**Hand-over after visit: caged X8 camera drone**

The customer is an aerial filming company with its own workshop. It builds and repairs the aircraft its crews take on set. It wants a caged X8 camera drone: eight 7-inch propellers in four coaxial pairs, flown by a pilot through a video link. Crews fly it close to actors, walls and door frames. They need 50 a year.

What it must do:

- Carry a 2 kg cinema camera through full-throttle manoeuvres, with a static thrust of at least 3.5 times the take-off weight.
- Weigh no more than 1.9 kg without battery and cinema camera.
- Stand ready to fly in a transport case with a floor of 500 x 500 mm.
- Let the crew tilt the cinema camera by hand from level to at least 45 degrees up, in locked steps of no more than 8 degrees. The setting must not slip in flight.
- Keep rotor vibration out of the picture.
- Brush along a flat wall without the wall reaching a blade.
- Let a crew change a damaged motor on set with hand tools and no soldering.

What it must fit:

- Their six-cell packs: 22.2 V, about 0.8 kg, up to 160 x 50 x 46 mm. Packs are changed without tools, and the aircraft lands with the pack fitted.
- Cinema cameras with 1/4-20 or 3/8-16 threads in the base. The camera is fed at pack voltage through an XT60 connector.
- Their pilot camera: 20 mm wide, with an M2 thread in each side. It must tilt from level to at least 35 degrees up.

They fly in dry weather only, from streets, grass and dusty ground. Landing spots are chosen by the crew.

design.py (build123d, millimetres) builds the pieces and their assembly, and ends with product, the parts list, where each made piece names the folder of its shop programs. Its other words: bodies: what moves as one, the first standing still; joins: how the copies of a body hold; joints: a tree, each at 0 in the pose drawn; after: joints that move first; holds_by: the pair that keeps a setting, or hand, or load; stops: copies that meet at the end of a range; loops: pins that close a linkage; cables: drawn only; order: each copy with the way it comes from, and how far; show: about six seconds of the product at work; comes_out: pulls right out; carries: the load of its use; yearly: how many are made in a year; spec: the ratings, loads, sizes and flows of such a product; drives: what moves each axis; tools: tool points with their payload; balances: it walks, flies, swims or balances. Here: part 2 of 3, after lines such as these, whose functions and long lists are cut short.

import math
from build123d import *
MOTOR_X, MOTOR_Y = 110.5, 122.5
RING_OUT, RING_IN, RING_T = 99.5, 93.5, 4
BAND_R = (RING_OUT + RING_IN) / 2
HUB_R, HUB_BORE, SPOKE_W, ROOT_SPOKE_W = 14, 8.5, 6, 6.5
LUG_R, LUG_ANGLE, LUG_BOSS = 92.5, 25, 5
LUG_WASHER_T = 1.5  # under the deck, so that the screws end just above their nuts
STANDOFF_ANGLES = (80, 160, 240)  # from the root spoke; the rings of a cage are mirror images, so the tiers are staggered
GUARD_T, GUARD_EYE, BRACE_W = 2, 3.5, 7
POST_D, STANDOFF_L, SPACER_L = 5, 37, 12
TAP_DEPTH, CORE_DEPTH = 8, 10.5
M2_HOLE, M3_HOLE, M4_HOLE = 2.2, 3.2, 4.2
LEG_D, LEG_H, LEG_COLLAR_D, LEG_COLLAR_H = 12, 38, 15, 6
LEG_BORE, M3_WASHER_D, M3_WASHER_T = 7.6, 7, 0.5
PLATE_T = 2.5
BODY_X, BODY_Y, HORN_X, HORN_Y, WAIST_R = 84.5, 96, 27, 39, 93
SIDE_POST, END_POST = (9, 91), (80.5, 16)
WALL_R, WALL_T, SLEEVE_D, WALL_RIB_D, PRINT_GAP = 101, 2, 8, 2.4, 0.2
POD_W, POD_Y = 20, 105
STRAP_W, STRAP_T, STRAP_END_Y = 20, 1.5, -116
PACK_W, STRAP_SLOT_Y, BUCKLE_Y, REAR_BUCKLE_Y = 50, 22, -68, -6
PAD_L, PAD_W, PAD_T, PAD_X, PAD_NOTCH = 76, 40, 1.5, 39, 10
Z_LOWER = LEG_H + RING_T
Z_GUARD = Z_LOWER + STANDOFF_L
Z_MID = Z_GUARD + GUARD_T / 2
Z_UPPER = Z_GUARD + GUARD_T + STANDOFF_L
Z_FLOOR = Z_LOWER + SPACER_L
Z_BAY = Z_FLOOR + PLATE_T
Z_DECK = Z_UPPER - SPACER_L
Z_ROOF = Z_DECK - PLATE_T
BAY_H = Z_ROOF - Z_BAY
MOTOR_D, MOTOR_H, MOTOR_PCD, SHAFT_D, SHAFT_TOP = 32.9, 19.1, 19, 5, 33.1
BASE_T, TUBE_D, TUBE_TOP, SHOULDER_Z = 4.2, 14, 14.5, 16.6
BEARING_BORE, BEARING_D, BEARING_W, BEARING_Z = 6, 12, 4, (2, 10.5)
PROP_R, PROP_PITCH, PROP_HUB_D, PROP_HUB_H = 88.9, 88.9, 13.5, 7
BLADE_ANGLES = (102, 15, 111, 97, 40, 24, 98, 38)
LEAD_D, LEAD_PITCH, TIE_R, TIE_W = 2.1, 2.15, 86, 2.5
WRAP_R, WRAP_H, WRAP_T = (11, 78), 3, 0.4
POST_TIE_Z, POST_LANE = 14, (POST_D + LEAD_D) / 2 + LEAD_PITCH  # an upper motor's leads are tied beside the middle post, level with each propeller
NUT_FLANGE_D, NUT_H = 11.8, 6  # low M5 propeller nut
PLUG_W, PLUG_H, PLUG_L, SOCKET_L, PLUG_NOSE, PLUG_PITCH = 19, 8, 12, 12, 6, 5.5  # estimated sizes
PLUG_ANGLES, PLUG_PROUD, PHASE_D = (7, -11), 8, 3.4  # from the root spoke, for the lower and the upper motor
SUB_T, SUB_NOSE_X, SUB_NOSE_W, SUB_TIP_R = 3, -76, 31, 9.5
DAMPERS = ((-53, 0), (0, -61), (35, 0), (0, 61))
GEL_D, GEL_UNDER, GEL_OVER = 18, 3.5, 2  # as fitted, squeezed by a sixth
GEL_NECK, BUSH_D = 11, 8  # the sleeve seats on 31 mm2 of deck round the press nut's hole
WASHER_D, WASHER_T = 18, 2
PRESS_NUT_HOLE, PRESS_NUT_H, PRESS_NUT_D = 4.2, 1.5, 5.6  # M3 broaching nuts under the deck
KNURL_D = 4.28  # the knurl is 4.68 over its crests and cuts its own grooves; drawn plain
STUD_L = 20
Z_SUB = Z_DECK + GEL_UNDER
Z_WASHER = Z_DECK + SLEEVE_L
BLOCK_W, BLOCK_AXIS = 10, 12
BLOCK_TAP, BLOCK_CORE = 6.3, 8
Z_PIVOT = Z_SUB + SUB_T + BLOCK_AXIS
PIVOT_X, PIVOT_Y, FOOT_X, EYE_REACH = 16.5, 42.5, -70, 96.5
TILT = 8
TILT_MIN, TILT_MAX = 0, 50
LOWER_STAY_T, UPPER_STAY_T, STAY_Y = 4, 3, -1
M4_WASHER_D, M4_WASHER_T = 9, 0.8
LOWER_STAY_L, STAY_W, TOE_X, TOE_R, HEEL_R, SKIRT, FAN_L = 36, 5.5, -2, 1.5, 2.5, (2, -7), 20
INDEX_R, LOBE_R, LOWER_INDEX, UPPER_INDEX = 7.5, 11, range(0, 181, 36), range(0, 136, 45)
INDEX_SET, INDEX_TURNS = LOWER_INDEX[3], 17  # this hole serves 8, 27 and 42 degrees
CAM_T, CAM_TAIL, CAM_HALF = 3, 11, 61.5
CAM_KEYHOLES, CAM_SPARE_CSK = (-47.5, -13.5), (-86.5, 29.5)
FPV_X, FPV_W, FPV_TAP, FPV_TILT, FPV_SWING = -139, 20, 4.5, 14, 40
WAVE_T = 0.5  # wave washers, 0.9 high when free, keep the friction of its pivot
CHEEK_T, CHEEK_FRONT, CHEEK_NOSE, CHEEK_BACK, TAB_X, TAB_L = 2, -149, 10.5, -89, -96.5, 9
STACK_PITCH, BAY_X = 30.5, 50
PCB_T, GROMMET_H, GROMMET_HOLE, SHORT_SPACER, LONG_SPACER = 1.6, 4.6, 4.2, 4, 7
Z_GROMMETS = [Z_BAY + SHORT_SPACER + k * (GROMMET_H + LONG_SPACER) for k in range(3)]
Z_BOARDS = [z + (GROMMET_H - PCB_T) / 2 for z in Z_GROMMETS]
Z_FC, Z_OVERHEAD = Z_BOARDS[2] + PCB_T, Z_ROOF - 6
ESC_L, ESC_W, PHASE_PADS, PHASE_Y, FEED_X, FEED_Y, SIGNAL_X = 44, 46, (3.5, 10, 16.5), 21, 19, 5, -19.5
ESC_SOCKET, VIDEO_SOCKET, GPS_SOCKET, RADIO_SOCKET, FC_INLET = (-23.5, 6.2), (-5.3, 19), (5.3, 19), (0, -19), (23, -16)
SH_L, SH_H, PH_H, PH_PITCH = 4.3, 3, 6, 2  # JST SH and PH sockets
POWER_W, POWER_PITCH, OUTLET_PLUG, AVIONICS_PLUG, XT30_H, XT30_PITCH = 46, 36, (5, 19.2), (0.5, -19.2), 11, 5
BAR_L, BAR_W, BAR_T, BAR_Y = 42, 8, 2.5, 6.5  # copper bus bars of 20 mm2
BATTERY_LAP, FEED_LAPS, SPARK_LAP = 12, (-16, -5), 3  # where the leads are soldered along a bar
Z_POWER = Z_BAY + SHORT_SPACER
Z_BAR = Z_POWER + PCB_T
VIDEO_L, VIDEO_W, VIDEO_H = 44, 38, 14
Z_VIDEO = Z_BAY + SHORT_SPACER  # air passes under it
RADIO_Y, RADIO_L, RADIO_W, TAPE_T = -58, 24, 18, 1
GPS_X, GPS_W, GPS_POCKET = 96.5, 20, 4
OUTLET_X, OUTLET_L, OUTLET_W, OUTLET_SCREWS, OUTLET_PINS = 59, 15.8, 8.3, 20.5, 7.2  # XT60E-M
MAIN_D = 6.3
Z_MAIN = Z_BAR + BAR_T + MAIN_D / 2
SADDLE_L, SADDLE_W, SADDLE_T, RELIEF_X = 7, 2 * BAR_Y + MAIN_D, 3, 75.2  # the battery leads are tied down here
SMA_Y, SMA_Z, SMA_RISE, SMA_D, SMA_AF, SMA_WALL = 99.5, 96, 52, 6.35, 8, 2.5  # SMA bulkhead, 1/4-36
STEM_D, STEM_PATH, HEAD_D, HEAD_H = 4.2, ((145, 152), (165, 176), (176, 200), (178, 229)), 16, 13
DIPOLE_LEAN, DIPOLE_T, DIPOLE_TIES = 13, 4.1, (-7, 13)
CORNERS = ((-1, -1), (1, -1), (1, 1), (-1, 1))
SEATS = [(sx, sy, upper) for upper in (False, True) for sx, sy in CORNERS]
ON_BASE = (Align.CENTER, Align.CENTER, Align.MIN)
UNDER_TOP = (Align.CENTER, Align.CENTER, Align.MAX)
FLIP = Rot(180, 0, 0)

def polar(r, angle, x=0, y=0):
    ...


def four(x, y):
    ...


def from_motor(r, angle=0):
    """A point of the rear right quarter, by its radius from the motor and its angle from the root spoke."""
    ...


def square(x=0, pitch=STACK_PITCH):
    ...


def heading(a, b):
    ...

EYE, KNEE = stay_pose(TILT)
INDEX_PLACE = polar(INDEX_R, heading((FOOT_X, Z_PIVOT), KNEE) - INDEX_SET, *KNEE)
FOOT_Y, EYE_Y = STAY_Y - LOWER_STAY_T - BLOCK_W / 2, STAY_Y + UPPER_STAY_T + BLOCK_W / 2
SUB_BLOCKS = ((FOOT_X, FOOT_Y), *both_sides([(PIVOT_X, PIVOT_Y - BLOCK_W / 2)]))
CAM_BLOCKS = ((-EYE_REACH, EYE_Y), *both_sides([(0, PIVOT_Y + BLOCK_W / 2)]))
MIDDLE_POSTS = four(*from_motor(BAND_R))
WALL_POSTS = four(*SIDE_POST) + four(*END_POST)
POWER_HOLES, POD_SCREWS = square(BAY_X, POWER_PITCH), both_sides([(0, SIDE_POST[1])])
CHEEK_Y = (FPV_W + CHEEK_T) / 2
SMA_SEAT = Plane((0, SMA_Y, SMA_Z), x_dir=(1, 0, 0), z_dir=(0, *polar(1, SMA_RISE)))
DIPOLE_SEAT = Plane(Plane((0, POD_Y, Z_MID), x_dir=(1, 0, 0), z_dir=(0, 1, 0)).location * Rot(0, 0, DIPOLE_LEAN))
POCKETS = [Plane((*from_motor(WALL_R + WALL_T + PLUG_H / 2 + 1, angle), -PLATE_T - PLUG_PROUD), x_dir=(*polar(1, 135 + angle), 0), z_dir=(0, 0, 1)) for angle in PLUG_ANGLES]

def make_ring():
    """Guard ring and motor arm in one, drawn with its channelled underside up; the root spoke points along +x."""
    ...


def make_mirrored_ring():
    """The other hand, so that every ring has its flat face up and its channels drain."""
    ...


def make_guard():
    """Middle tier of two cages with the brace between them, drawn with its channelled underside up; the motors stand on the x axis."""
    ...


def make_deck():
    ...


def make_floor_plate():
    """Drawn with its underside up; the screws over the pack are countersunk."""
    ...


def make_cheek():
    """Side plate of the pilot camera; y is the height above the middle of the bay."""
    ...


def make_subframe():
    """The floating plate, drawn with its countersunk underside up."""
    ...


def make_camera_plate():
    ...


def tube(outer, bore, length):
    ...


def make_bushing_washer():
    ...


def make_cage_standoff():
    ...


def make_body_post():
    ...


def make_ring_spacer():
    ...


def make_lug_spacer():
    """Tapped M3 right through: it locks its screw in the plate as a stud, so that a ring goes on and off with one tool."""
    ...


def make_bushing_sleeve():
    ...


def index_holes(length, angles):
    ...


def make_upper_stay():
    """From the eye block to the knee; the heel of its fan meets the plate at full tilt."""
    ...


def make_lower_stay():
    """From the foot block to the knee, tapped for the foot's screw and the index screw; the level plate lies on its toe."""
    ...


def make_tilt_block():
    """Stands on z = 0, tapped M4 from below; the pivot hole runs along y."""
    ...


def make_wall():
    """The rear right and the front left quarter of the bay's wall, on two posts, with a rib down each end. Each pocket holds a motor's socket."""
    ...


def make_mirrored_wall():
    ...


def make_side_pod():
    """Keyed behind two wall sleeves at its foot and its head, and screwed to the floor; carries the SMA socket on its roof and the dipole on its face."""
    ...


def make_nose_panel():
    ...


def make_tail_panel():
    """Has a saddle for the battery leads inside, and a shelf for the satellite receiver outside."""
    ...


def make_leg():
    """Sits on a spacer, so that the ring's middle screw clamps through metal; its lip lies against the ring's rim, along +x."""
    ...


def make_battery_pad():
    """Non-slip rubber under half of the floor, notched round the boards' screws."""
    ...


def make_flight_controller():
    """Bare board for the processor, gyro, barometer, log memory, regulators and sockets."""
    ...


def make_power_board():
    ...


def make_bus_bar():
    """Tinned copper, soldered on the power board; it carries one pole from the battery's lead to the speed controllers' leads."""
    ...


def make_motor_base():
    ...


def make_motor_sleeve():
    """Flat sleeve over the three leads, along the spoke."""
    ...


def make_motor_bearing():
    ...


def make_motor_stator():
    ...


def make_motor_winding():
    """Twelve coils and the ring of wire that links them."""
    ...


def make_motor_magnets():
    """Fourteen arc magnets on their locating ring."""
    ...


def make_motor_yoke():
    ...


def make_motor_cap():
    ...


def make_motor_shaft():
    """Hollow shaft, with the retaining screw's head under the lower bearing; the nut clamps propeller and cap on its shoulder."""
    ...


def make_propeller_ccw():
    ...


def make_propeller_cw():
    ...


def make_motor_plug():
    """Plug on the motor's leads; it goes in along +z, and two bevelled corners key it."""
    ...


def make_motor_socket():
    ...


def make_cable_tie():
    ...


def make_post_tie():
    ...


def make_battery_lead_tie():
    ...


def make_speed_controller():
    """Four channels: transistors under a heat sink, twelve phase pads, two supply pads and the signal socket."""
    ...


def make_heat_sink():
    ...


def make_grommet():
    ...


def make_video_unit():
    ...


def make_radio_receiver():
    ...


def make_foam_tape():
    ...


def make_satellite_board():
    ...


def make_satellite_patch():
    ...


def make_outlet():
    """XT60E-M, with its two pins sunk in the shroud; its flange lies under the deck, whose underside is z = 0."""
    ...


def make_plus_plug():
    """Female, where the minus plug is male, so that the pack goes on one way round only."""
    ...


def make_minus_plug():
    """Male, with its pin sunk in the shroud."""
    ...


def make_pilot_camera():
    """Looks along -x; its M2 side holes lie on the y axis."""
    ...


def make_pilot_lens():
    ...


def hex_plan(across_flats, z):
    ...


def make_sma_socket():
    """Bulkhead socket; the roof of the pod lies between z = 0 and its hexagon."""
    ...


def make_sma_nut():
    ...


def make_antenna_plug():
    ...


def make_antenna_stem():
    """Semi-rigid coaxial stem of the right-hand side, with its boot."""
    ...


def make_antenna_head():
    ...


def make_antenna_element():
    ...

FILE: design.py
def make_dipole():
    """T dipole; its back lies on z = 0 and its whips run along y, the upper one toward -y."""
    middle = DIPOLE_T / 2
    with BuildPart() as dipole:
        with BuildSketch():
            SlotOverall(34, ROOT_SPOKE_W, rotation=90)
        extrude(amount=DIPOLE_T)
        fillet(dipole.edges().group_by(Axis.Z)[-1], 1.2)
        for way, tip in ((-1, (5, -77, -3)), (1, (-4, 78, 9))):
            with BuildLine() as whip:
                Spline((0, 15 * way, middle), (0.5 * way, 30 * way, middle), (1.5 * way, 44 * way, middle + 0.3 * way), tip)
            with BuildSketch(Plane(whip.line @ 0, z_dir=whip.line % 0)):
                Circle(0.8)
            sweep(path=whip.line)
            with Locations(Plane(tip, z_dir=whip.line % 1)):
                Cylinder(1.4, 9, align=UNDER_TOP)
    return dipole.part


def gel_half(flange):
    with BuildPart() as gel:
        Cylinder(GEL_D / 2, flange, align=ON_BASE)
        Cylinder(GEL_NECK / 2, flange + SUB_T / 2, align=ON_BASE)
        Hole(BUSH_D / 2)
    return gel.part


def strap(buckle_y, near, folds):
    """Runs from its buckle through both slots of the floor plate, whose underside is z = 0, and on through its folds (y, z)."""
    top = PLATE_T + STRAP_T / 2
    with BuildPart() as band:
        with BuildSketch(Plane.YZ):
            with BuildLine():
                FilletPolyline((buckle_y, near), (-STRAP_SLOT_Y, near), (-STRAP_SLOT_Y, top), (STRAP_SLOT_Y, top), *folds, radius=1)
            trace(line_width=STRAP_T)
        extrude(amount=STRAP_W / 2, both=True)
    return band.part


def make_battery_strap():
    """Pulled flat, with its end out at the left side."""
    near, far = -1.25, -5.25
    return strap(BUCKLE_Y, near, [(STRAP_SLOT_Y, near), (PACK_W, near), (PACK_W, far), (BUCKLE_Y - 20, far), (STRAP_END_Y, far - 2)])


def make_rear_strap():
    """Folded on itself while there is no pack."""
    near, layers = -PAD_T - STRAP_T / 2, [-1.25, *[-6.25 - 2.25 * k for k in range(5)]]
    turns = [(side * PACK_W / 2, z) for side, pair in zip((1, -1, 1, -1, 1), zip(layers, layers[1:])) for z in pair]
    return strap(REAR_BUCKLE_Y, near, [(STRAP_SLOT_Y, layers[0]), *turns, (10, layers[-1])])


def make_strap_buckle():
    with BuildPart() as buckle:
        with BuildLine() as loop:
            FilletPolyline(*four(STRAP_W / 2 + 1.8, 4), radius=2, close=True)
        with BuildSketch(Plane(loop.wire() @ 0, z_dir=loop.wire() % 0)):
            Circle(1.25)
        sweep(path=loop.wire())
    return buckle.part


# Standard fasteners

def screw(kind, d, length):
    """ISO 7380 button, ISO 4762 cap or ISO 10642 countersunk head, with its hexagon socket."""
    head, high, key = {("button", 3): (5.7, 1.65, 2), ("cap", 2): (3.8, 2, 1.5), ("cap", 2.5): (4.5, 2.5, 2), ("cap", 3): (5.5, 3, 2.5),
                       ("cap", 4): (7, 4, 3), ("countersunk", 3): (6.72, 1.86, 2), ("countersunk", 4): (8.96, 2.48, 2.5)}[kind, d]
    top = 0 if kind == "countersunk" else high
    with BuildPart() as part:
        with BuildSketch(Plane.XZ):
            with BuildLine():
                tip = ((0, top), (0, -length), (0.4 * d, -length), (d / 2, 0.1 * d - length))
                if kind == "button":
                    Polyline((0.42 * d, top), *tip, (d / 2, 0), (head / 2, 0), (head / 2, 0.25))
                    RadiusArc((head / 2, 0.25), (0.42 * d, top), -d)
                elif kind == "cap":
                    Polyline(*tip, (d / 2, 0), (head / 2, 0), (head / 2, 0.9 * top), (0.45 * head, top), close=True)
                else:
                    Polyline(*tip, (d / 2, -high), (head / 2, 0), close=True)
            make_face()
        revolve(axis=Axis.Z)
        extrude(hex_plan(key, top), amount=-0.6 * high, mode=Mode.SUBTRACT)
    return part.part


def make_pod_screw():
    """Thread-forming pan head screw 2.9 x 9.5, with a cross recess."""
    with BuildPart() as part:
        with BuildSketch(Plane.XZ):
            Polygon((0, 2.4), (0, -9.5), (0.3, -9.5), (1.45, -7.2), (1.45, 0), (2.75, 0), (2.75, 1.4), (1.8, 2.4), align=None)
        revolve(axis=Axis.Z)
        with BuildSketch(Plane.XY.offset(2.4)):
            for angle in (0, 90):
                Rectangle(3, 0.7, rotation=angle)
        extrude(amount=-1.5, mode=Mode.SUBTRACT)
    return part.part


def locknut(d):
    """ISO 10511 for M3 and M4; for M5, the body of the propeller nut."""
    flats, hexagon, high = {3: (5.5, 2.4, 4), 4: (7, 3.2, 5), 5: (8, 4.4, NUT_H)}[d]
    with BuildPart() as nut:
        Cylinder(0.47 * flats, high, align=ON_BASE)
        fillet(nut.edges().sort_by(Axis.Z)[-1], 0.15 * d)
        extrude(hex_plan(flats, 0), amount=hexagon)
        Hole(d / 2)
    return nut.part


def make_propeller_nut():
    with BuildPart() as nut:
        add(locknut(SHAFT_D))
        with BuildSketch(Plane.XZ):
            Polygon((SHAFT_D / 2, 0), (NUT_FLANGE_D / 2, 0), (NUT_FLANGE_D / 2, 1), (3.9, 1.8), (SHAFT_D / 2, 1.8), align=None)
        revolve(axis=Axis.Z)
    return nut.part


def make_press_nut():
    with BuildPart() as nut:
        Cylinder(PRESS_NUT_D / 2, PRESS_NUT_H, align=ON_BASE)
        Cylinder(KNURL_D / 2, PRESS_NUT_H, align=UNDER_TOP)
        Hole(1.5)
    return nut.part


# Places

def seat(sx, sy, upper):
    """A motor's mounting face: +z toward the middle of its cage, +x along the root spoke."""
    place = Pos(sx * MOTOR_X, sy * MOTOR_Y, Z_UPPER if upper else Z_LOWER) * Rot(0, 0, heading((sx, sy), (0, 0)))
    return place * FLIP if upper else place


def prop_place(k):
    sx, sy, upper = SEATS[k]
    return Pos(sx * MOTOR_X, sy * MOTOR_Y, Z_UPPER - MOTOR_H - PROP_HUB_H if upper else Z_LOWER + MOTOR_H) * Rot(0, 0, BLADE_ANGLES[k])


def spin(sx, sy, upper):
    """1 for a rotor that turns counter-clockwise, seen from above."""
    return 1 if (sx * sy > 0) == upper else -1


def ring_hand(sx, sy, upper):
    """1 where a ring lies, -1 for a mirrored one."""
    return 1 if (sy > 0) == upper else -1


def ring_place(sx, sy, upper):
    return seat(sx, sy, upper) * (Pos(0, 0, -RING_T) if upper else FLIP)


def plug_seat(sx, sy, upper):
    pocket = POCKETS[upper]
    origin, x_dir, z_dir = [Vector(sx * v.X, sy * v.Y, v.Z) for v in (pocket.origin, pocket.x_dir, pocket.z_dir)]
    return Plane(origin + Vector(0, 0, Z_BAY), x_dir=x_dir, z_dir=z_dir)


def beside_post(sx, sy):
    """At a middle post, half-way up: +y away from the motor, +z toward the upper motor's leads."""
    x, y = from_motor(BAND_R)
    inward, aside = Vector(-sx, -sy).normalized(), Vector(-sx, sy).normalized()
    return Plane((sx * x, sy * y, Z_MID), x_dir=inward.cross(aside), z_dir=aside)


def across(x, y, z):
    """A place whose +z points to -y, as a screw that goes in from the left."""
    return Pos(x, y, z) * Rot(90, 0, 0)


MOTORS = [seat(*s) for s in SEATS]
STANDOFFS = [seat(*s) * Pos(*polar(BAND_R, s[1] * angle)) for s in SEATS for angle in STANDOFF_ANGLES]
LUG_PLACES = [m * Pos(*polar(LUG_R, angle)) for m in MOTORS for angle in (-LUG_ANGLE, LUG_ANGLE)]
ROOTS = [m * Pos(BAND_R, 0) for m in MOTORS]
SIDES = (Rot(0, 0, 180), Rot(0, 0, 0))
CAMERA = Pos(PIVOT_X, 0, Z_PIVOT) * Rot(0, TILT, 0) * Pos(0, 0, BLOCK_AXIS)
PILOT = Pos(FPV_X, 0, Z_MID) * Rot(0, FPV_TILT, 0)
Z_GPS = Z_ROOF - GPS_POCKET
PLUS_PLUG = Plane((144, BAR_Y, 55), z_dir=(12, 0, -5))
MINUS_PLUG = Plane((142, -BAR_Y, 39), z_dir=(12, 1, -3))
# The faces under the washers of the foot's, the eye's and the knee's screw
PIVOTS = (across(FOOT_X, FOOT_Y - BLOCK_W / 2, Z_PIVOT), across(EYE[0], STAY_Y, EYE[1]), across(KNEE[0], STAY_Y + UPPER_STAY_T, KNEE[1]) * FLIP)


# Wiring

def run(d, colour, *points, body="frame"):
    """A cable through (point, direction) pairs."""
    return {"d": d, "finish": f"{colour} plastic", "through": [[body, list(p), list(Vector(way).normalized())] for p, way in points]}


def motor_leads(sx, sy, upper):
    """Three phases from the motor along its spoke and round under the lower ring to the plug, and on from the socket to their pads."""
    hand = 1 if upper else -1

    def point(r, side, z):
        x, y = polar(hand * side, 135, *from_motor(r))
        return sx * x, sy * y, z

    def way(inward, aside, up):
        return Vector(point(inward, aside, up)) - Vector(point(0, 0, 0))

    def on_spoke(r, side, height):
        return point(r, side, Z_UPPER - height if upper else Z_LOWER + height), way(1, 0, 0)

    plug, leads = plug_seat(sx, sy, upper), []
    for k, pad_x in zip((-1, 0, 1), PHASE_PADS[::-1]):
        lane, pin = k * LEAD_PITCH, plug.origin + plug.x_dir * k * PLUG_PITCH
        spoke = [*[on_spoke(r, lane, WRAP_H / 2) for r in WRAP_R], on_spoke(TIE_R, lane, LEAD_D / 2)]
        if upper:  # round the deck's edge, down the middle post, and round the floor plate's edge
            down = [(point(WAIST_R - 1.5, 4 + lane, Z_ROOF + 1), way(-0.1, 0.3, -1)),
                    *[(point(BAND_R, POST_LANE + lane, Z_MID + z), way(0, 0, -1)) for z in (POST_TIE_Z, -POST_TIE_Z)],
                    (point(WAIST_R - 3, 8 + lane, Z_FLOOR + 0.5), way(-0.2, 0.2, -1)), (point(RING_IN - 4.5, 11 + lane, LEG_H + 1.5), way(0, 0.2, -1))]
        else:  # over the ring's band and down beside the leg
            down = [(point(RING_IN + 1, 10.5, Z_LOWER + 8.5 - 1.1 * lane), way(-0.1, 1, 0)), (point(RING_IN - 4, 19.5 - 1.1 * lane, LEG_H + 0.5), way(0, -0.2, -1))]
        under_ring = (point(RING_OUT - 1.5, 16.5 + hand * (1 + 2 * lane), LEG_H - 7), way(1, 0.2 * hand, 0))
        leads.append(run(LEAD_D, "black", *spoke, *down, under_ring, (pin, plug.z_dir)))
        cup = pin + plug.z_dir * (PLUG_L + SOCKET_L)
        pad = Vector(sx * pad_x, sy * (PHASE_Y + 0.5), Z_BOARDS[upper] + PCB_T + 0.4 + PHASE_D / 2)
        over = Vector(pad.X - cup.X, pad.Y + sy * (11 + 3 * k) - cup.Y).normalized()
        leads.append(run(PHASE_D, "black", (cup, plug.z_dir), (cup + over * 11 + Vector(0, 0, 13 if upper else 9.5), over), (pad, (0, -sy, -0.2))))
    return leads


def supply_leads():
    top = Z_BAR + BAR_T
    leads = []
    for side, colour, plug, sag in ((1, "red", PLUS_PLUG, (114, 58)), (-1, "black", MINUS_PLUG, (114, 50))):
        y, pole, pin = side * BAR_Y, side * PH_PITCH / 2, BAY_X + OUTLET_PLUG[0] + side * XT30_PITCH / 2
        cup, loop_z = OUTLET_X + side * OUTLET_PINS / 2, Z_MID + 2.5 + 1.5 * side
        leads += [
            run(MAIN_D, colour, ((BAY_X + BATTERY_LAP, y, Z_MAIN), (1, 0, 0)), ((BODY_X + 1, y, Z_MAIN), (1, 0, 0)), ((sag[0], y, sag[1]), (1, 0, -0.15 if side > 0 else -0.7)), (plug.origin, plug.z_dir)),
            *[run(5, colour, ((BAY_X + lap, y, top + 2.5), (-1, 0, rise)), ((FEED_X, side * FEED_Y, z + PCB_T + 2.9), (-1, 0, 0))) for lap, z, rise in zip(FEED_LAPS, Z_BOARDS, (0, 0.6))],
            # slack enough to lift the deck and pull the XT30 plug
            run(2.6, colour, ((pin, OUTLET_PLUG[1], Z_BAR + XT30_H), (0, 0, 1)), ((pin + 4, 9, loop_z), (0.6, -1, 0)), ((pin + 13, -9, loop_z), (0, -1, 0)),
                ((pin + 4.5, -17.5, loop_z), (-1, 0, 0)), ((pin - 3, -7, loop_z + 1), (0.4, 1, 0.2)), ((cup, 0, Z_ROOF - 11), (0, 0, 1))),
            run(1.4, colour, ((BAY_X + AVIONICS_PLUG[0] + pole, AVIONICS_PLUG[1], Z_BAR + PH_H), (0, 0, 1)), ((FC_INLET[0] + 7, FC_INLET[1] - pole, Z_OVERHEAD + 1), (-1, 0, 0)),
                ((FC_INLET[0], FC_INLET[1] - pole, Z_FC + PH_H), (0, 0, -1))),
        ]
    anti_spark = run(3, "black", ((BAY_X + SPARK_LAP, -BAR_Y, top + 1.5), (1, 0.8, 0.1)), ((BAY_X + BAR_L / 2 - 4, 0, Z_MAIN), (1, 0, 0)), ((END_POST[0], 0, Z_MAIN), (1, 0, 0)),
                     ((116, -1, 54), (1, -0.1, -0.6)), (MINUS_PLUG.origin + Vector(2.5, 1, 3.5), MINUS_PLUG.z_dir))
    return [*leads, anti_spark]


def signal_leads():
    fc_mouth, upright = (ESC_SOCKET[0] - SH_L / 2, Z_FC + SH_H / 2), Z_FC + SH_L
    lower_esc, upper_esc = [(SIGNAL_X - SH_L / 2, 0, z + PCB_T + SH_H / 2) for z in Z_BOARDS[:2]]
    radio = Z_BAY + TAPE_T + 2.7
    tail = SMA_SEAT.offset(-SMA_WALL - 8)
    camera_back = PILOT * Pos(8, 0, 0)
    leads = [
        run(1.2, "white", ((fc_mouth[0], -ESC_SOCKET[1], fc_mouth[1]), (-1, 0, 0)), ((-32, -6, 82), (0, 0, -1)), ((-26, -4, 71), (0.1, 0.2, -1)), (lower_esc, (1, 0.3, 0))),
        run(1.2, "white", ((fc_mouth[0], ESC_SOCKET[1], fc_mouth[1]), (-1, 0, 0)), ((-32, 3, 82.5), (0, -0.2, -1)), (upper_esc, (1, 0, 0))),
        run(2, "grey", ((*VIDEO_SOCKET, upright), (0, 0, 1)), ((-13, 18, Z_OVERHEAD), (-1, -0.2, 0)), ((-BAY_X + 12, 8, Z_VIDEO + VIDEO_H), (0, 0, -1))),
        run(1.8, "grey", ((*RADIO_SOCKET, upright), (0, 0, 1)), ((0, -26, Z_OVERHEAD), (0, -1, 0)), ((0, -35, 78), (0, 0, -1)), ((0, RADIO_Y + 11.7, radio), (0, -1, 0))),
        run(2, "grey", ((*GPS_SOCKET, upright), (0, 0, 1)), ((13, 18, Z_OVERHEAD), (1, -0.2, 0)), ((OUTLET_X, 9, Z_OVERHEAD - 2), (1, -0.1, 0)), ((73, 2, Z_OVERHEAD), (1, -0.5, 0.3)),
            ((END_POST[0] + 1, 0, Z_GPS + 0.5), (1, 0, 0.1)), ((GPS_X - GPS_W / 2, 0, Z_GPS + 1.5), (1, 0, 0))),
        {"d": 3, "finish": "black rubber", "through": [["frame", [-BAY_X - VIDEO_L / 2 + 8, 0, Z_VIDEO + VIDEO_H], [-0.8, 0, 1]], ["frame", [-END_POST[0], 0, Z_MID], [-1, 0, 0]],
                                                       ["frame", [-108, 3, Z_MID + 5], [-1, 0, 0]], ["pilot camera", list(camera_back.position), list(-Plane(camera_back).x_dir)]]},
        run(1.4, "black", ((-5, RADIO_Y - 10.8, radio), (0, -1, 0.3)), ((0, -SIDE_POST[1], 76), (0, -1, 0.6)), ((0, -POD_Y, Z_MID), (0, -1, 0))),
        run(1.4, "black", ((5, RADIO_Y - 9.5, radio + 0.5), (0.2, 0, 1)), ((6, -58, 82), (0.1, 0.8, 1)), ((22, -36, 92), (1, 1, 0)), ((31, -22, 87), (0.1, 1, -0.1)),
            ((31, 22, 87), (-0.1, 1, 0.1)), ((22, 36, 91), (-1, 1, 0)), ((5, 56, 85), (-0.4, 1, -0.4)), ((0, SIDE_POST[1], 77), (0, 1, 0.2)), ((0, POD_Y, Z_MID), (0, 1, 0))),
    ]
    for side in (-1, 1):
        leads.append(run(1.8, "#b07a4a", ((-BAY_X + VIDEO_L / 2 - 6, side * (VIDEO_W / 2 + 2), Z_VIDEO + 9), (0, side, 0)), ((-23, side * 35, 61), (1, 0.8 * side, 0)),
                         ((-7, side * 54, 68), (0.3, side, 0.4)), ((-2.5, side * 74, 76), (0.1, side, 0.3)), ((0, side * tail.origin.Y, tail.origin.Z), (0, side * tail.z_dir.Y, tail.z_dir.Z))))
    return leads


if __name__ == "__main__":
    ring, guard, cheek, wall, pod, leg, block = make_ring(), make_guard(), make_cheek(), make_wall(), make_side_pod(), make_leg(), make_tilt_block()
    mirrored_ring, mirrored_wall, lug_washer = make_mirrored_ring(), make_mirrored_wall(), tube(6, M3_HOLE, LUG_WASHER_T)

    lug_spacer, bus_bar, post_tie, buckle, pod_screw = make_lug_spacer(), make_bus_bar(), make_post_tie(), make_strap_buckle(), make_pod_screw()
    standoff, post, spacer, sleeve, washer, pad = make_cage_standoff(), make_body_post(), make_ring_spacer(), make_bushing_sleeve(), make_bushing_washer(), make_battery_pad()
    base, bearing, stator, winding = make_motor_base(), make_motor_bearing(), make_motor_stator(), make_motor_winding()
    magnets, yoke, cap, shaft, wrap = make_motor_magnets(), make_motor_yoke(), make_motor_cap(), make_motor_shaft(), make_motor_sleeve()
    ccw, cw, plug, socket, tie = make_propeller_ccw(), make_propeller_cw(), make_motor_plug(), make_motor_socket(), make_cable_tie()
    esc, sink, grommet, tape = make_speed_controller(), make_heat_sink(), make_grommet(), make_foam_tape()
    sma_socket, sma_nut, sma_plug, dipole = make_sma_socket(), make_sma_nut(), make_antenna_plug(), make_dipole()
    stem, head, element = make_antenna_stem(), make_antenna_head(), make_antenna_element()
    gel_under, gel_over, press_nut = gel_half(GEL_UNDER), gel_half(GEL_OVER), make_press_nut()
    short_spacer, long_spacer, wave_washer = tube(6, M3_HOLE, SHORT_SPACER), tube(6, M3_HOLE, LONG_SPACER), tube(5, M2_HOLE, WAVE_T)
    button = {length: screw("button", 3, length) for length in (8, 10, STUD_L, 25, 35)}
    csk_m3 = {length: screw("countersunk", 3, length) for length in (8, 10, 16, 40)}
    cap_m4 = {length: screw("cap", 4, length) for length in (14, 20, 30)}
    cap_m3, cap_m2_5, cap_m2, csk = screw("cap", 3, 16), screw("cap", 2.5, 6), screw("cap", 2, 6), screw("countersunk", 4, 8)
    nut, prop_nut, m3_washer = {d: locknut(d) for d in (3, 4)}, make_propeller_nut(), tube(M3_WASHER_D, M3_HOLE, M3_WASHER_T)
    m4_washer, on_washer = tube(M4_WASHER_D, 4.3, M4_WASHER_T), Pos(0, 0, M4_WASHER_T)
    under_floor, under_ring = Pos(0, 0, Z_FLOOR) * FLIP, Pos(0, 0, -RING_T) * FLIP

    assembly = Compound(children=[
        Pos(0, 0, Z_BAY) * FLIP * make_floor_plate(),  # Floor plate-1
        Pos(0, 0, Z_ROOF) * make_deck(),  # Deck-1
        *[ring_place(*s) * ring for s in SEATS if ring_hand(*s) > 0],  # Ring
        *[ring_place(*s) * mirrored_ring for s in SEATS if ring_hand(*s) < 0],  # Mirrored ring
        *[side * Pos(0, MOTOR_Y, Z_GUARD + GUARD_T) * Rot(0, 180, 0) * guard for side in SIDES],  # Guard
        *[place * standoff for place in STANDOFFS],  # Cage standoff
        *[place * under_ring * button[10] for place in STANDOFFS],  # Ring screw
        *[place * Pos(0, 0, STANDOFF_L + GUARD_T) * button[8] for place in STANDOFFS],  # Guard screw
        *[place * spacer for place in ROOTS],  # Ring spacer
        *[place * lug_spacer for place in LUG_PLACES],  # Lug spacer
        *[place * Pos(0, 0, SPACER_L + PLATE_T) * lug_washer for place in LUG_PLACES[8:]],  # Lug washer
        *[place * Pos(0, 0, SPACER_L + PLATE_T + LUG_WASHER_T * (k >= 8)) * button[25] for k, place in enumerate(LUG_PLACES)],  # Lug screw
        *[place * under_ring * nut[3] for place in LUG_PLACES],  # Lug nut
        *[place * Pos(0, 0, -Z_LOWER) * leg for place in ROOTS[:4]],  # Leg
        *[place * under_ring * spacer for place in ROOTS[:4]],  # Ring spacer
        *[place * Pos(0, 0, -SPACER_L) * under_ring * m3_washer for place in ROOTS[:4]],  # Leg washer
        *[place * Pos(0, 0, -SPACER_L - M3_WASHER_T) * under_ring * button[35] for place in ROOTS[:4]],  # Leg screw
        *[place * under_ring * button[25] for place in ROOTS[4:]],  # Root screw
        *[Pos(x, y, Z_BAY) * post for x, y in MIDDLE_POSTS + WALL_POSTS],  # Body post
        *[Pos(x, y) * under_floor * csk_m3[8] for x, y in WALL_POSTS],  # Floor screw
        *[Pos(x, y, Z_DECK) * button[8] for x, y in WALL_POSTS],  # Deck screw
        *[Pos(0, 0, Z_BAY) * side * wall for side in SIDES],  # Wall
        *[Pos(0, 0, Z_BAY) * side * mirrored_wall for side in SIDES[::-1]],  # Mirrored wall
        *[side * pod for side in SIDES],  # Side pod
        *[Pos(x, y) * under_floor * pod_screw for x, y in POD_SCREWS],  # Pod screw
        Pos(0, 0, Z_BAY) * Rot(0, 0, 180) * make_nose_panel(),  # Nose panel-1
        Pos(0, 0, Z_BAY) * make_tail_panel(),  # Tail panel-1
        *[across(0, side * CHEEK_Y + CHEEK_T / 2, Z_MID) * cheek for side in (-1, 1)],  # Cheek
        PILOT * make_pilot_camera(),  # Pilot camera-1
        PILOT * make_pilot_lens(),  # Pilot lens-1
        *[PILOT * side * across(0, -FPV_W / 2 - CHEEK_T, 0) * wave_washer for side in SIDES[::-1]],  # Pilot washer
        *[PILOT * side * across(0, -FPV_W / 2 - CHEEK_T - WAVE_T, 0) * cap_m2 for side in SIDES[::-1]],  # Pilot screw
        *[m * base for m in MOTORS],  # Motor base
        *[m * wrap for m in MOTORS],  # Motor sleeve
        *[m * Pos(0, 0, z) * bearing for z in BEARING_Z for m in MOTORS],  # Motor bearing
        *[m * stator for m in MOTORS],  # Motor stator
        *[m * winding for m in MOTORS],  # Motor winding
        *[m * magnets for m in MOTORS],  # Motor magnets
        *[m * yoke for m in MOTORS],  # Motor yoke
        *[m * cap for m in MOTORS],  # Motor cap
        *[m * shaft for m in MOTORS],  # Motor shaft
        *[m * Pos(*polar(MOTOR_PCD / 2, 45 + 90 * k)) * under_ring * button[8] for m in MOTORS for k in range(4)],  # Motor screw
        *[prop_place(k) * ccw for k, s in enumerate(SEATS) if spin(*s) > 0],  # Propeller CCW
        *[prop_place(k) * cw for k, s in enumerate(SEATS) if spin(*s) < 0],  # Propeller CW
        *[m * Pos(0, 0, MOTOR_H + PROP_HUB_H) * prop_nut for m in MOTORS],  # Propeller nut
        *[m * Pos(TIE_R, 0, LEAD_D) * FLIP * tie for m in MOTORS],  # Cable tie
        *[side * DIPOLE_SEAT.location * Pos(0, v, -WALL_T) * Rot(0, 0, 90) * tie for side in SIDES for v in DIPOLE_TIES],  # Cable tie
        *[Pos(0, 0, z) * beside_post(*corner).location * Pos(0, 0, -POST_D / 2) * post_tie for corner in CORNERS for z in (-POST_TIE_Z, POST_TIE_Z)],  # Post tie
        Pos(RELIEF_X, 0, Z_MAIN - MAIN_D / 2 - SADDLE_T) * make_battery_lead_tie(),  # Battery lead tie-1
        *[plug_seat(*s).location * plug for s in SEATS],  # Motor plug
        *[plug_seat(*s).location * socket for s in SEATS],  # Motor socket
        *[Pos(x, y) * under_floor * csk_m3[40] for x, y in square()],  # Stack screw
        *[Pos(x, y, Z_BAY) * nut[3] for x, y in square()],  # Stack nut
        *[Pos(x, y, Z_BAY) * short_spacer for x, y in POWER_HOLES + square(-BAY_X)],  # Short spacer
        *[Pos(x, y, z + GROMMET_H) * long_spacer for z in Z_GROMMETS[:2] for x, y in square()],  # Long spacer
        *[Pos(x, y, z) * grommet for z in Z_GROMMETS for x, y in square()],  # Grommet
        *[Pos(0, 0, z) * esc for z in Z_BOARDS[:2]],  # Speed controller
        *[Pos(0, 0, z) * sink for z in Z_BOARDS[:2]],  # Heat sink
        Pos(0, 0, Z_BOARDS[2]) * make_flight_controller(),  # Flight controller-1
        *[Pos(x, y, Z_GROMMETS[2] + GROMMET_H) * nut[3] for x, y in square()],  # Board nut
        Pos(BAY_X, 0, Z_POWER) * make_power_board(),  # Power board-1
        *[Pos(BAY_X, side * BAR_Y, Z_BAR) * bus_bar for side in (-1, 1)],  # Bus bar
        *[Pos(x, y) * under_floor * csk_m3[16] for x, y in POWER_HOLES],  # Board screw
        *[Pos(x, y, Z_BAR) * nut[3] for x, y in POWER_HOLES],  # Board nut
        Pos(-BAY_X, 0, Z_VIDEO) * make_video_unit(),  # Video unit-1
        *[Pos(x, y) * under_floor * csk_m3[10] for x, y in square(-BAY_X)],  # Video screw
        *[place * tape for place in (Pos(0, RADIO_Y, Z_BAY), Pos(GPS_X, 0, Z_GPS))],  # Foam tape
        Pos(0, RADIO_Y, Z_BAY + TAPE_T) * make_radio_receiver(),  # Radio receiver-1
        Pos(GPS_X, 0, Z_GPS + TAPE_T) * make_satellite_board(),  # Satellite receiver-1
        Pos(GPS_X, 0, Z_GPS + TAPE_T) * make_satellite_patch(),  # Satellite patch-1
        Pos(OUTLET_X, 0, Z_ROOF) * make_outlet(),  # Outlet-1
        *[Pos(OUTLET_X + side * OUTLET_SCREWS / 2, 0, Z_DECK) * cap_m2_5 for side in (-1, 1)],  # Outlet screw
        PLUS_PLUG.location * make_plus_plug(),  # Plus plug-1
        MINUS_PLUG.location * make_minus_plug(),  # Minus plug-1
        *[side * SMA_SEAT.location * sma_socket for side in SIDES],  # SMA socket
        *[side * SMA_SEAT.location * sma_nut for side in SIDES],  # SMA nut
        *[side * SMA_SEAT.location * sma_plug for side in SIDES],  # Antenna plug
        *[side * stem for side in SIDES],  # Antenna stem
        *[side * Pos(0, *STEM_PATH[-1]) * element for side in SIDES],  # Antenna element
        *[side * Pos(0, *STEM_PATH[-1]) * head for side in SIDES],  # Antenna head
        *[side * DIPOLE_SEAT.location * dipole for side in SIDES],  # Dipole
        Pos(0, 0, Z_FLOOR) * make_battery_strap(),  # Battery strap-1
        Pos(0, BUCKLE_Y - 4, Z_FLOOR - 3.25) * buckle,  # Strap buckle-1
        Pos(BAY_X, 0, Z_FLOOR) * make_rear_strap(),  # Rear strap-1
        Pos(BAY_X, REAR_BUCKLE_Y + 4, Z_FLOOR - 4.25) * buckle,  # Strap buckle-2
        *[side * Pos(PAD_X, 0, Z_FLOOR - PAD_T) * pad for side in SIDES],  # Battery pad
        *[Pos(x, y, Z_ROOF) * FLIP * press_nut for x, y in DAMPERS],  # Press nut
        *[Pos(x, y, Z_DECK) * gel_under for x, y in DAMPERS],  # Lower gel
        *[Pos(x, y, Z_WASHER) * FLIP * gel_over for x, y in DAMPERS],  # Upper gel
        *[Pos(x, y, Z_DECK) * sleeve for x, y in DAMPERS],  # Bushing sleeve
        *[Pos(x, y, Z_WASHER) * washer for x, y in DAMPERS],  # Bushing washer
        *[Pos(x, y, Z_WASHER + WASHER_T) * cap_m3 for x, y in DAMPERS[1:]],  # Bushing screw
        Pos(*DAMPERS[0], Z_ROOF - PRESS_NUT_H) * FLIP * button[STUD_L],  # Front bushing screw-1
        Pos(*DAMPERS[0], Z_WASHER + WASHER_T) * nut[3],  # Front bushing nut-1
        Pos(0, 0, Z_SUB + SUB_T) * FLIP * make_subframe(),  # Subframe-1
        CAMERA * make_camera_plate(),  # Camera plate-1
        *[Pos(x, y, Z_SUB + SUB_T) * block for x, y in SUB_BLOCKS],  # Tilt block
        *[CAMERA * Pos(x, y) * FLIP * block for x, y in CAM_BLOCKS],  # Tilt block
        *[Pos(x, y, Z_SUB) * FLIP * csk for x, y in SUB_BLOCKS],  # Block screw
        *[CAMERA * Pos(x, y, CAM_T) * csk for x, y in CAM_BLOCKS],  # Block screw
        across(FOOT_X, STAY_Y, Z_PIVOT) * Rot(0, 0, heading((FOOT_X, Z_PIVOT), KNEE)) * make_lower_stay(),  # Lower stay-1
        across(EYE[0], STAY_Y + UPPER_STAY_T, EYE[1]) * Rot(0, 0, heading(EYE, KNEE)) * make_upper_stay(),  # Upper stay-1
        *[place * m4_washer for place in PIVOTS],  # Pivot washer
        PIVOTS[0] * on_washer * cap_m4[14],  # Foot screw-1
        PIVOTS[1] * on_washer * cap_m4[20],  # Stay screw-1
        PIVOTS[2] * on_washer * cap_m4[14],  # Knee screw-1
        across(INDEX_PLACE[0], STAY_Y + UPPER_STAY_T, INDEX_PLACE[1]) * FLIP * screw("cap", 3, 8),  # Index screw-1
        across(EYE[0], EYE_Y + BLOCK_W / 2, EYE[1]) * FLIP * nut[4],  # Pivot nut-1
        across(KNEE[0], STAY_Y - LOWER_STAY_T, KNEE[1]) * nut[4],  # Pivot nut-2
        *[Pos(PIVOT_X, 0, Z_PIVOT) * side * across(0, -PIVOT_Y - BLOCK_W, 0) * cap_m4[30] for side in SIDES[::-1]],  # Hinge screw
        *[Pos(PIVOT_X, 0, Z_PIVOT) * side * across(0, BLOCK_W - PIVOT_Y, 0) * FLIP * nut[4] for side in SIDES[::-1]],  # Pivot nut
    ])


def copies(name, first, last=None):
    return [f"{name}-{k}" for k in range(first, (last or first) + 1)]


def share(name, k, each):
    """The copies of a piece that belong to motor k, counted from 1."""
    return copies(name, each * (k - 1) + 1, each * k)


def prop_name(k):
    hand = spin(*SEATS[k - 1])
    return f"Propeller {'CCW' if hand > 0 else 'CW'}-{sum(spin(*s) == hand for s in SEATS[:k])}"


def ring_name(k):
    hand = ring_hand(*SEATS[k - 1])
    return f"{'Ring' if hand > 0 else 'Mirrored ring'}-{sum(ring_hand(*s) == hand for s in SEATS[:k])}"


def rotor_name(k):
    sx, sy, upper = SEATS[k - 1]
    return f"{'upper' if upper else 'lower'} {'front' if sx < 0 else 'rear'} {'left' if sy < 0 else 'right'} rotor"


def bell(k):
    return [f"Motor {part}-{k}" for part in ("shaft", "cap", "yoke", "magnets")]


def put(names, way=None, travel=20, **more):
    return {"put": names, **({"from": list(way), "travel": travel} if way else {}), **more}


def arm_steps(k):
    """A ring with its motor and propeller, built aside."""
    inward, outward = (DOWN, UP) if SEATS[k - 1][2] else (UP, DOWN)
    motor = [f"Motor {part}-{k}" for part in ("base", "stator", "winding", "bearing")] + [f"Motor bearing-{k + 8}"] + bell(k)
    return {"group": f"arm {k}", "steps": [put([ring_name(k)]), put([f"Motor sleeve-{k}"], inward), put(motor, inward), put(share("Motor screw", k, 4), outward), put([prop_name(k)], inward),
                                           put([f"Propeller nut-{k}"], inward), put([f"Cable tie-{k}"], in_place="tied")]}


def board_steps(k, parts):
    return {"group": f"board {k}", "steps": [put(parts), put(share("Grommet", k, 4), UP, 8)]}


def wall_name(k):
    return f"{'Wall' if k % 2 else 'Mirrored wall'}-{(k + 1) // 2}"


def root_spacer_step(k):
    """It comes through the ring, and slides in from the side away from its motor's leads just before its screw."""
    sx, sy, upper = SEATS[k - 1]
    post, outward = beside_post(sx, sy), 1 if upper else -1
    return put([f"Ring spacer-{k}"], path=[list(post.z_dir * -10 * outward), list(post.y_dir * -20), [0, 0, 25 * outward]])


def upper_arm_step(k):
    """It passes under the dipole's whip, and then straight down on its two studs."""
    return put([f"@arm {k}"], path=[[0, 0, 9.5], [12 * SEATS[k - 1][0], 0, 20], [0, 0, 20]])


def sma_way(k):
    return 0, SMA_SEAT.z_dir.Y * (2 * k - 3), SMA_SEAT.z_dir.Z


def pod_steps(k):
    return {"group": f"pod {k}", "steps": [put([f"Side pod-{k}"]), put([f"SMA socket-{k}"], [-v for v in sma_way(k)], 25), put([f"SMA nut-{k}"], sma_way(k), 12)]}


def tapped(d, pitch, a, b, male=False):
    return {"male": male, "d": d, "pitch": pitch, "from": list(a), "to": list(b)}


def post_threads(length):
    return [tapped(3, 0.5, (0, 0, 0), (0, 0, TAP_DEPTH)), tapped(3, 0.5, (0, 0, length), (0, 0, length - TAP_DEPTH))]


def made(name, material, finish, **more):
    return {name: {"folder": name.lower().replace(" ", "_"), "material": material, "finish": finish, **more}}


def bought(name, finish, material, grams, **more):
    return {"bought": name, "finish": finish, "material": material, "grams": grams, **more}


UP, DOWN, LEFT, RIGHT = (0, 0, 1), (0, 0, -1), (0, -1, 0), (0, 1, 0)
PLATE_UP, CAMERA_SEAT = tuple(Plane(CAMERA).z_dir), list((CAMERA * Pos(CAM_KEYHOLES[0], 0, CAM_T)).position)
ALL, LOWER, UPPER = range(1, 9), range(1, 5), range(5, 9)
CARBON = "phenolic laminate"
CAGE_ALLOY = "aluminium 7075-T6"
ALUMINIUM = "aluminium 6061-T6"
CARBON_LOOK, ANODISED, BLACK, BLACK_STEEL, SMOKED = "#38383a plastic", "#1a1a1c anodised", "#1c1e22 plastic", "blackened steel", "#6a6e76 clear"
CAGE_LOOK = "#38383a anodised"  # matt, dyed to match the plates
MOTOR = "brushless outrunner motor 2806.5 1300 KV 24 V 1060 W"
ESC = "4-in-1 speed controller 6S 4 x 65 A with heat sink"
FPV = "digital FPV camera 20 mm 1 W"
GPS = "satellite receiver 20 x 20 with patch antenna 5 V 0.2 W"
ANTENNA = "5.8 GHz LHCP antenna 170 mm with SMA plug"
STRAP = "hook-and-loop battery strap 20 x 300 with buckle"
SMA_PITCH = 25.4 / 36

product = {
    "name": "Caged 7-inch X8 camera drone",
    "yearly": 50,
    "balances": True,
    "pieces": {
        **{name: entry for piece in ("Ring", "Mirrored ring", "Guard") for name, entry in made(piece, CAGE_ALLOY, CAGE_LOOK).items()},
        **{name: entry for piece in ("Deck", "Floor plate", "Cheek", "Subframe", "Camera plate", "Bushing washer")
           for name, entry in made(piece, CARBON, CARBON_LOOK).items()},
        **made("Cage standoff", ALUMINIUM, ANODISED, threads=post_threads(STANDOFF_L)),
        **made("Body post", ALUMINIUM, ANODISED, threads=post_threads(BAY_H)),
        **made("Ring spacer", ALUMINIUM, ANODISED),
        **made("Lug spacer", ALUMINIUM, ANODISED, threads=[tapped(3, 0.5, (0, 0, SPACER_L), (0, 0, 0))]),
        **made("Bushing sleeve", ALUMINIUM, ANODISED),
        **made("Upper stay", ALUMINIUM, ANODISED),
        **made("Lower stay", ALUMINIUM, ANODISED, threads=[tapped(4, 0.7, (0, 0, LOWER_STAY_T), (0, 0, 0)),
                                                           *[tapped(3, 0.5, (x, y, LOWER_STAY_T), (x, y, 0)) for x, y in index_holes(LOWER_STAY_L, LOWER_INDEX)]]),
        **made("Tilt block", ALUMINIUM, ANODISED, threads=[tapped(4, 0.7, (0, 0, 0), (0, 0, BLOCK_TAP))]),
        **{name: entry for piece in ("Wall", "Mirrored wall", "Side pod", "Nose panel", "Tail panel", "Leg") for name, entry in made(piece, "PA12", BLACK).items()},
        **made("Battery pad", "rubber", "black rubber"),
        **made("Power board", "FR4", "black plastic"),
        **made("Bus bar", "copper", "tin"),
        **made("Flight controller", "FR4", "black plastic"),
        "Motor base": bought(MOTOR, ANODISED, "aluminium", 4, threads=[tapped(3, 0.5, (*polar(MOTOR_PCD / 2, 45 + 90 * k), 0), (*polar(MOTOR_PCD / 2, 45 + 90 * k), BASE_T)) for k in range(4)]),
        "Motor sleeve": bought("heat-shrink sleeve 6.4 x 67", BLACK, "PE", 0.5),
        "Motor bearing": bought(MOTOR, "stainless steel", "steel", 1.7),
        "Motor stator": bought(MOTOR, "grey steel", "steel", 10),
        "Motor winding": bought(MOTOR, "copper", "copper", 10.5),
        "Motor magnets": bought(MOTOR, "nickel", "steel", 6.5),
        "Motor yoke": bought(MOTOR, BLACK_STEEL, "steel", 6.5),
        "Motor cap": bought(MOTOR, "#c8281e anodised", "aluminium", 3.5),
        "Motor shaft": bought(MOTOR, BLACK_STEEL, "titanium", 3, threads=[tapped(SHAFT_D, 0.8, (0, 0, SHAFT_TOP), (0, 0, MOTOR_H + 4), male=True)]),
        "Propeller CCW": bought("propeller 7 x 3.5 x 3 CCW", SMOKED, "PC", 7.5),
        "Propeller CW": bought("propeller 7 x 3.5 x 3 CW", SMOKED, "PC", 7.5),
        "Propeller nut": bought("low flanged nylon-insert propeller nut M5", BLACK_STEEL, "steel", 1.5, threads=[tapped(SHAFT_D, 0.8, (0, 0, 0), (0, 0, NUT_H))]),
        "Motor plug": bought("MR60 three-pole plug, 60 A peak", BLACK, "PA6", 3),
        "Motor socket": bought("MR60 three-pole socket, 60 A peak", "#f0b818 plastic", "PA6", 3),
        "Cable tie": bought("cable tie 2.5 x 100", BLACK, "PA6", 0.2),
        "Post tie": bought("cable tie 2.5 x 100", BLACK, "PA6", 0.2),
        "Battery lead tie": bought("cable tie 2.5 x 100", BLACK, "PA6", 0.2),
        "Speed controller": bought(ESC, "#20242a plastic", "FR4", 17),
        "Heat sink": bought(ESC, "aluminium", "aluminium", 5),
        "Grommet": bought("silicone grommet M3 for boards", "#3060c0 rubber", "silicone", 0.1),
        "Lug washer": bought("aluminium washer 3.2 x 6 x 1.5", ANODISED, "aluminium", 0.1),
        "Short spacer": bought("nylon spacer 3.2 x 6 x 4", "white plastic", "PA6", 0.1),
        "Long spacer": bought("nylon spacer 3.2 x 6 x 7", "white plastic", "PA6", 0.2),
        "Video unit": bought("digital video transmitter 10 V 8 W", "aluminium", "aluminium", 37, threads=[tapped(3, 0.5, (x, y, 0), (x, y, 5)) for x, y in square()]),
        "Pilot camera": bought(FPV, "#d8d8dc paint", "aluminium", 5, threads=[tapped(2, 0.4, (0, side * FPV_W / 2, 0), (0, side * (FPV_W / 2 - FPV_TAP), 0)) for side in (-1, 1)]),
        "Pilot washer": bought("light wave spring washer 2.2 x 5, 0.9 free, 30 N at 0.5", BLACK_STEEL, "steel", 0.02),
        "Pilot lens": bought(FPV, BLACK, "PC", 4),
        "Radio receiver": bought("868 MHz diversity radio receiver 5 V 0.5 W", "#1d3a2c plastic", "FR4", 2),
        "Satellite receiver": bought(GPS, BLACK, "FR4", 2),
        "Satellite patch": bought(GPS, "#e6cfa0 plastic", "ceramic", 6),
        "Foam tape": bought("double-sided foam tape 16 x 16 x 1", "grey foam", "foam", 0.1),
        "Outlet": bought("XT60E-M panel connector 30 A", "#f0b818 plastic", "PA6", 6, threads=[tapped(2.5, 0.45, (side * OUTLET_SCREWS / 2, 0, 0), (side * OUTLET_SCREWS / 2, 0, -3.5)) for side in (-1, 1)]),
        "Plus plug": bought("8 mm bullet battery plug 250 A, 400 A for 10 s, female, red", "#e02820 plastic", "PA6", 13),
        "Minus plug": bought("8 mm anti-spark bullet battery plug 250 A, 400 A for 10 s, male, black", BLACK, "PA6", 13),
        "SMA socket": bought("SMA bulkhead socket", "gold", "brass", 3, threads=[tapped(SMA_D, SMA_PITCH, (0, 0, 11 - SMA_WALL), (0, 0, -1), male=True)]),
        "SMA nut": bought("SMA flange nut 1/4-36", "gold", "brass", 0.6, threads=[tapped(SMA_D, SMA_PITCH, (0, 0, 0), (0, 0, 2.4))]),
        "Antenna plug": bought(ANTENNA, "gold", "brass", 3, threads=[tapped(SMA_D, SMA_PITCH, (0, 0, 3.5), (0, 0, 8.5))]),
        "Antenna stem": bought(ANTENNA, BLACK, "copper", 7),
        "Antenna element": bought(ANTENNA, "#303236 plastic", "FR4", 1),
        "Antenna head": bought(ANTENNA, "clear", "PC", 1),
        "Dipole": bought("868 MHz T dipole antenna", BLACK, "PA6", 3.5),
        "Battery strap": bought(STRAP, "black fabric", "fabric", 7),
        "Rear strap": bought(STRAP, "black fabric", "fabric", 7),
        "Strap buckle": bought(STRAP, "chrome", "steel", 2),
        "Press nut": bought("knurled broaching press nut M3 for laminate", "stainless steel", "steel", 0.3, threads=[tapped(3, 0.5, (0, 0, PRESS_NUT_H), (0, 0, -PRESS_NUT_H))]),
        "Lower gel": bought("silicone gel bushing 18 mm, lower half, 4.2 high when free", "#2a2c32 rubber", "silicone", 0.8),
        "Upper gel": bought("silicone gel bushing 18 mm, upper half, 2.4 high when free", "#2a2c32 rubber", "silicone", 0.5),
        **{name: {"bought": size, "finish": BLACK_STEEL} for name, size in {
            "Ring screw": "ISO7380 M3x10", "Guard screw": "ISO7380 M3x8", "Motor screw": "ISO7380 M3x8", "Pod screw": "TAPPING 2.9x9.5",
            "Floor screw": "ISO10642 M3x8", "Video screw": "ISO10642 M3x10", "Board screw": "ISO10642 M3x16", "Stack screw": "ISO10642 M3x40",
            "Lug screw": "ISO7380 M3x25", "Root screw": "ISO7380 M3x25", "Leg screw": "ISO7380 M3x35", "Leg washer": "ISO7089 M3",
            "Front bushing screw": f"ISO7380 M3x{STUD_L}", "Bushing screw": "ISO4762 M3x16", "Outlet screw": "ISO4762 M2.5x6", "Pilot screw": "ISO4762 M2x6",
            "Foot screw": "ISO4762 M4x14", "Stay screw": "ISO4762 M4x20", "Knee screw": "ISO4762 M4x14", "Hinge screw": "ISO4762 M4x30",
            "Index screw": "ISO4762 M3x8", "Pivot washer": "ISO7089 M4",
            "Lug nut": "ISO10511 M3", "Stack nut": "ISO10511 M3", "Board nut": "ISO10511 M3", "Pivot nut": "ISO10511 M4"}.items()},
        **{name: {"bought": size, "finish": "stainless steel"} for name, size in {
            "Deck screw": "ISO7380 M3x8", "Block screw": "ISO10642 M4x8", "Front bushing nut": "ISO10511 M3"}.items()},
    },
    "bodies": {
        "frame": ["Floor plate-1"],
        **{rotor_name(k): [*bell(k), prop_name(k), f"Propeller nut-{k}"] for k in ALL},
        "camera plate": ["Camera plate-1", *copies("Tilt block", 4, 6), *copies("Block screw", 4, 6), "Stay screw-1", "Pivot washer-2", "Pivot nut-1"],
        "lower stay": ["Lower stay-1", "Foot screw-1", "Pivot washer-1", "Knee screw-1", "Pivot washer-3", "Pivot nut-2"],
        "index screw": ["Index screw-1"],
        "upper stay": ["Upper stay-1"],
        "pilot camera": ["Pilot camera-1", "Pilot lens-1", *copies("Pilot screw", 1, 2), *copies("Pilot washer", 1, 2)],
    },
    # The frame's M3 screws are tightened to 0.9 N m and the two hinge screws to 2.5 N m; the stays' three pivots are set once to turn stiffly, and the nuts on the boards are only seated
    "joins": [
        *[[f"Press nut-{k}", "Deck-1", "press"] for k in range(1, len(DAMPERS) + 1)],
        *[[f"Battery pad-{k}", "Floor plate-1", "glue"] for k in (1, 2)],
        ["Foam tape-1", "Floor plate-1", "glue"], ["Radio receiver-1", "Foam tape-1", "glue"],
        ["Foam tape-2", "Tail panel-1", "glue"], ["Satellite receiver-1", "Foam tape-2", "glue"],
        *[[f"Motor socket-{k}", wall_name((k - 1) % 4 + 1), "glue"] for k in ALL],
        *[[f"Motor plug-{k}", f"Motor socket-{k}", "press"] for k in ALL],  # its three sprung contacts hold it
        *[[f"Bus bar-{k}", "Power board-1", "solder"] for k in (1, 2)],
        *[[tie_name, f"Body post-{k}", "tie"] for k in LOWER for tie_name in share("Post tie", k, 2)],
        *[[f"Cable tie-{k}", ring_name(k), "tie"] for k in ALL],
        *[[tie_name, held, "tie"] for k in (1, 2) for tie_name in share("Cable tie", k + 4, 2) for held in (f"Dipole-{k}", f"Side pod-{k}")],
        ["Battery lead tie-1", "Tail panel-1", "tie"],
        *[[band, "Floor plate-1", "tie"] for band in ("Battery strap-1", "Rear strap-1")],  # threaded through two slots and closed on itself
    ],

    "joints": [
        *[{"name": rotor_name(k), "type": "hinge", "on": "frame", "moves": rotor_name(k), "at": list(MOTORS[k - 1].position), "axis": [0, 0, spin(*SEATS[k - 1])]} for k in ALL],
        {"name": "camera tilt", "type": "hinge", "on": "frame", "moves": "camera plate", "at": [PIVOT_X, 0, Z_PIVOT], "axis": RIGHT,
         "range": [TILT_MIN - TILT, TILT_MAX - TILT], "after": {"index screw": 360 * INDEX_TURNS}, "holds_by": ["Tilt block-2", "Tilt block-5"]},
        {"name": "index screw", "type": "screw", "on": "lower stay", "moves": "index screw", "at": [INDEX_PLACE[0], STAY_Y, INDEX_PLACE[1]], "axis": RIGHT,
         "pitch": 0.5, "range": [0, 360 * INDEX_TURNS], "comes_out": True},
        {"name": "stay foot", "type": "hinge", "on": "frame", "moves": "lower stay", "at": [FOOT_X, STAY_Y, Z_PIVOT], "axis": RIGHT, "holds_by": ["Tilt block-1", "Lower stay-1"]},
        {"name": "stay eye", "type": "hinge", "on": "camera plate", "moves": "upper stay", "at": [EYE[0], STAY_Y, EYE[1]], "axis": RIGHT, "holds_by": ["Tilt block-4", "Upper stay-1"]},
        {"name": "pilot tilt", "type": "hinge", "on": "frame", "moves": "pilot camera", "at": [FPV_X, 0, Z_MID], "axis": RIGHT,
         "range": [-FPV_SWING - FPV_TILT, FPV_SWING - FPV_TILT], "holds_by": ["Cheek-1", "Pilot camera-1"]},
    ],
    "loops": [{"between": ["lower stay", "upper stay"], "at": [KNEE[0], STAY_Y, KNEE[1]], "axis": RIGHT}],
    "stops": [
        {"joint": "camera tilt", "at": TILT_MIN - TILT, "between": ["Camera plate-1", "Lower stay-1"]},
        {"joint": "camera tilt", "at": TILT_MAX - TILT, "between": ["Camera plate-1", "Upper stay-1"]},
        *[{"joint": "pilot tilt", "at": side * FPV_SWING - FPV_TILT, "between": ["Pilot lens-1", "Cheek-1"]} for side in (-1, 1)],
    ],
    # 1300 rpm/V gives 7.3 mN m/A: 0.2 N m at 28 A, 0.32 N m at 44 A for seconds, 21,700 rpm loaded; hover takes about 5.5 A
    "drives": [{"joint": rotor_name(k), "by": [f"Motor stator-{k}", f"Motor magnets-{k}"], "rated": 0.2, "peak": 0.32, "speed": 21700 * 6} for k in ALL],
    "tools": [{"on": "Camera plate-1", "at": CAMERA_SEAT, "payload_kg": 2}],
    "carries": [{"on": ["Camera plate-1"], "newtons": 20}],
    # Rails
    #   22.2 V (25.2 V full), 45 A in hover, 225 A rated, 355 A peak: six-cell pack on the 8 mm plugs, 8 AWG in the rotors' wash to the bus bars; unfused, as is usual in such craft
    #     The flight controller reads both speed controllers' current sensors, and after 5 s over 225 A it holds the sum to that; in those 5 s the 8 AWG warms by 45 K and a bar by 8 K
    #   22.2 V, half of that each: bus bars to the two speed controllers, 10 AWG, under 35 mm long
    #   22.2 V, 10 A fuse: XT30 plug on the power board to the camera outlet, 16 AWG
    #   22.2 V, 2 A fuse: JST PH plugs from the power board to the flight controller, 22 AWG
    #   10 V, 1 A: a five-way JST GH plug, which fits no other socket, from the flight controller to the video unit, which feeds the pilot camera; it sends at 25 mW until the rotors are armed and draw air through the bay
    #   5 V, 1 A: JST SH plugs from the flight controller to the radio receiver (four-way) and the satellite receiver (six-way)
    # Motors: the lower four on speed controller 1, the upper four on 2, 65 A a channel for 44 A peak; the motor's own three 18 AWG leads, an MR60 pair, then 14 AWG
    # Signals: a flat lead from the flight controller to each speed controller; serial leads to video unit, radio and satellite receiver; coaxial leads to the four antennas
    # Stop: the radio's arming switch and the failsafe cut all eight drives; pulling a battery plug isolates. There are no brakes, encoders or fans
    # The pack isn't on board; a lead of several cores is drawn as one, and its small plugs are left off
    "cables": [*[lead for s in SEATS for lead in motor_leads(*s)], *supply_leads(), *signal_leads()],
    "order": [
        put(["Floor plate-1"]),
        put(copies("Battery pad", 1, 2), DOWN),
        put(copies("Strap buckle", 1, 2), DOWN),
        put(["Battery strap-1", "Rear strap-1"], in_place="threaded"),
        put(copies("Lug spacer", 1, 8), DOWN),
        put(copies("Lug screw", 1, 8), UP, 30),
        put(copies("Body post", 5, 12), UP),
        put(copies("Floor screw", 1, 8), DOWN),
        *[arm_steps(k) for k in ALL],
        *[step for k in LOWER for step in (
            put([f"@arm {k}"], DOWN, 45), root_spacer_step(k), put([f"Body post-{k}"], UP), put([f"Leg-{k}"], DOWN),
            put([f"Ring spacer-{k + 8}"], DOWN, 45), put([f"Leg washer-{k}"], DOWN, 35), put([f"Leg screw-{k}"], DOWN, 65))],
        put(copies("Lug nut", 1, 8), DOWN),
        put([wall_name(k) for k in LOWER], UP, 50),
        put(copies("Stack screw", 1, 4) + copies("Board screw", 1, 4), DOWN, 50),
        put(copies("Stack nut", 1, 4) + copies("Short spacer", 1, 8), UP, 50),
        {"group": "power", "steps": [put(["Power board-1"]), put(copies("Bus bar", 1, 2), UP)]},
        put(["@power"], UP, 50),
        put(copies("Board nut", 5, 8), UP, 40),
        # Each speed controller comes with its four sockets on their leads, and its supply leads are soldered while it is the top board
        board_steps(1, ["Speed controller-1", "Heat sink-1"]),
        put(["@board 1"], UP, 50),
        put(copies("Motor socket", 1, 4) + copies("Long spacer", 1, 4), UP, 50),
        board_steps(2, ["Speed controller-2", "Heat sink-2"]),
        put(["@board 2"], UP, 40),
        put(copies("Motor socket", 5, 8) + copies("Long spacer", 5, 8), UP, 50),
        board_steps(3, ["Flight controller-1"]),
        put(["@board 3"], UP),
        put(copies("Board nut", 1, 4), UP),
        put(["Video unit-1"], UP, 50),
        put(copies("Video screw", 1, 4), DOWN),
        put(["Foam tape-1"], UP, 50),
        put(["Radio receiver-1"], UP, 50),
        *[step for k in (1, 2) for step in (pod_steps(k), put([f"@pod {k}"], UP, 50))],
        put(copies("Pod screw", 1, 2), DOWN),
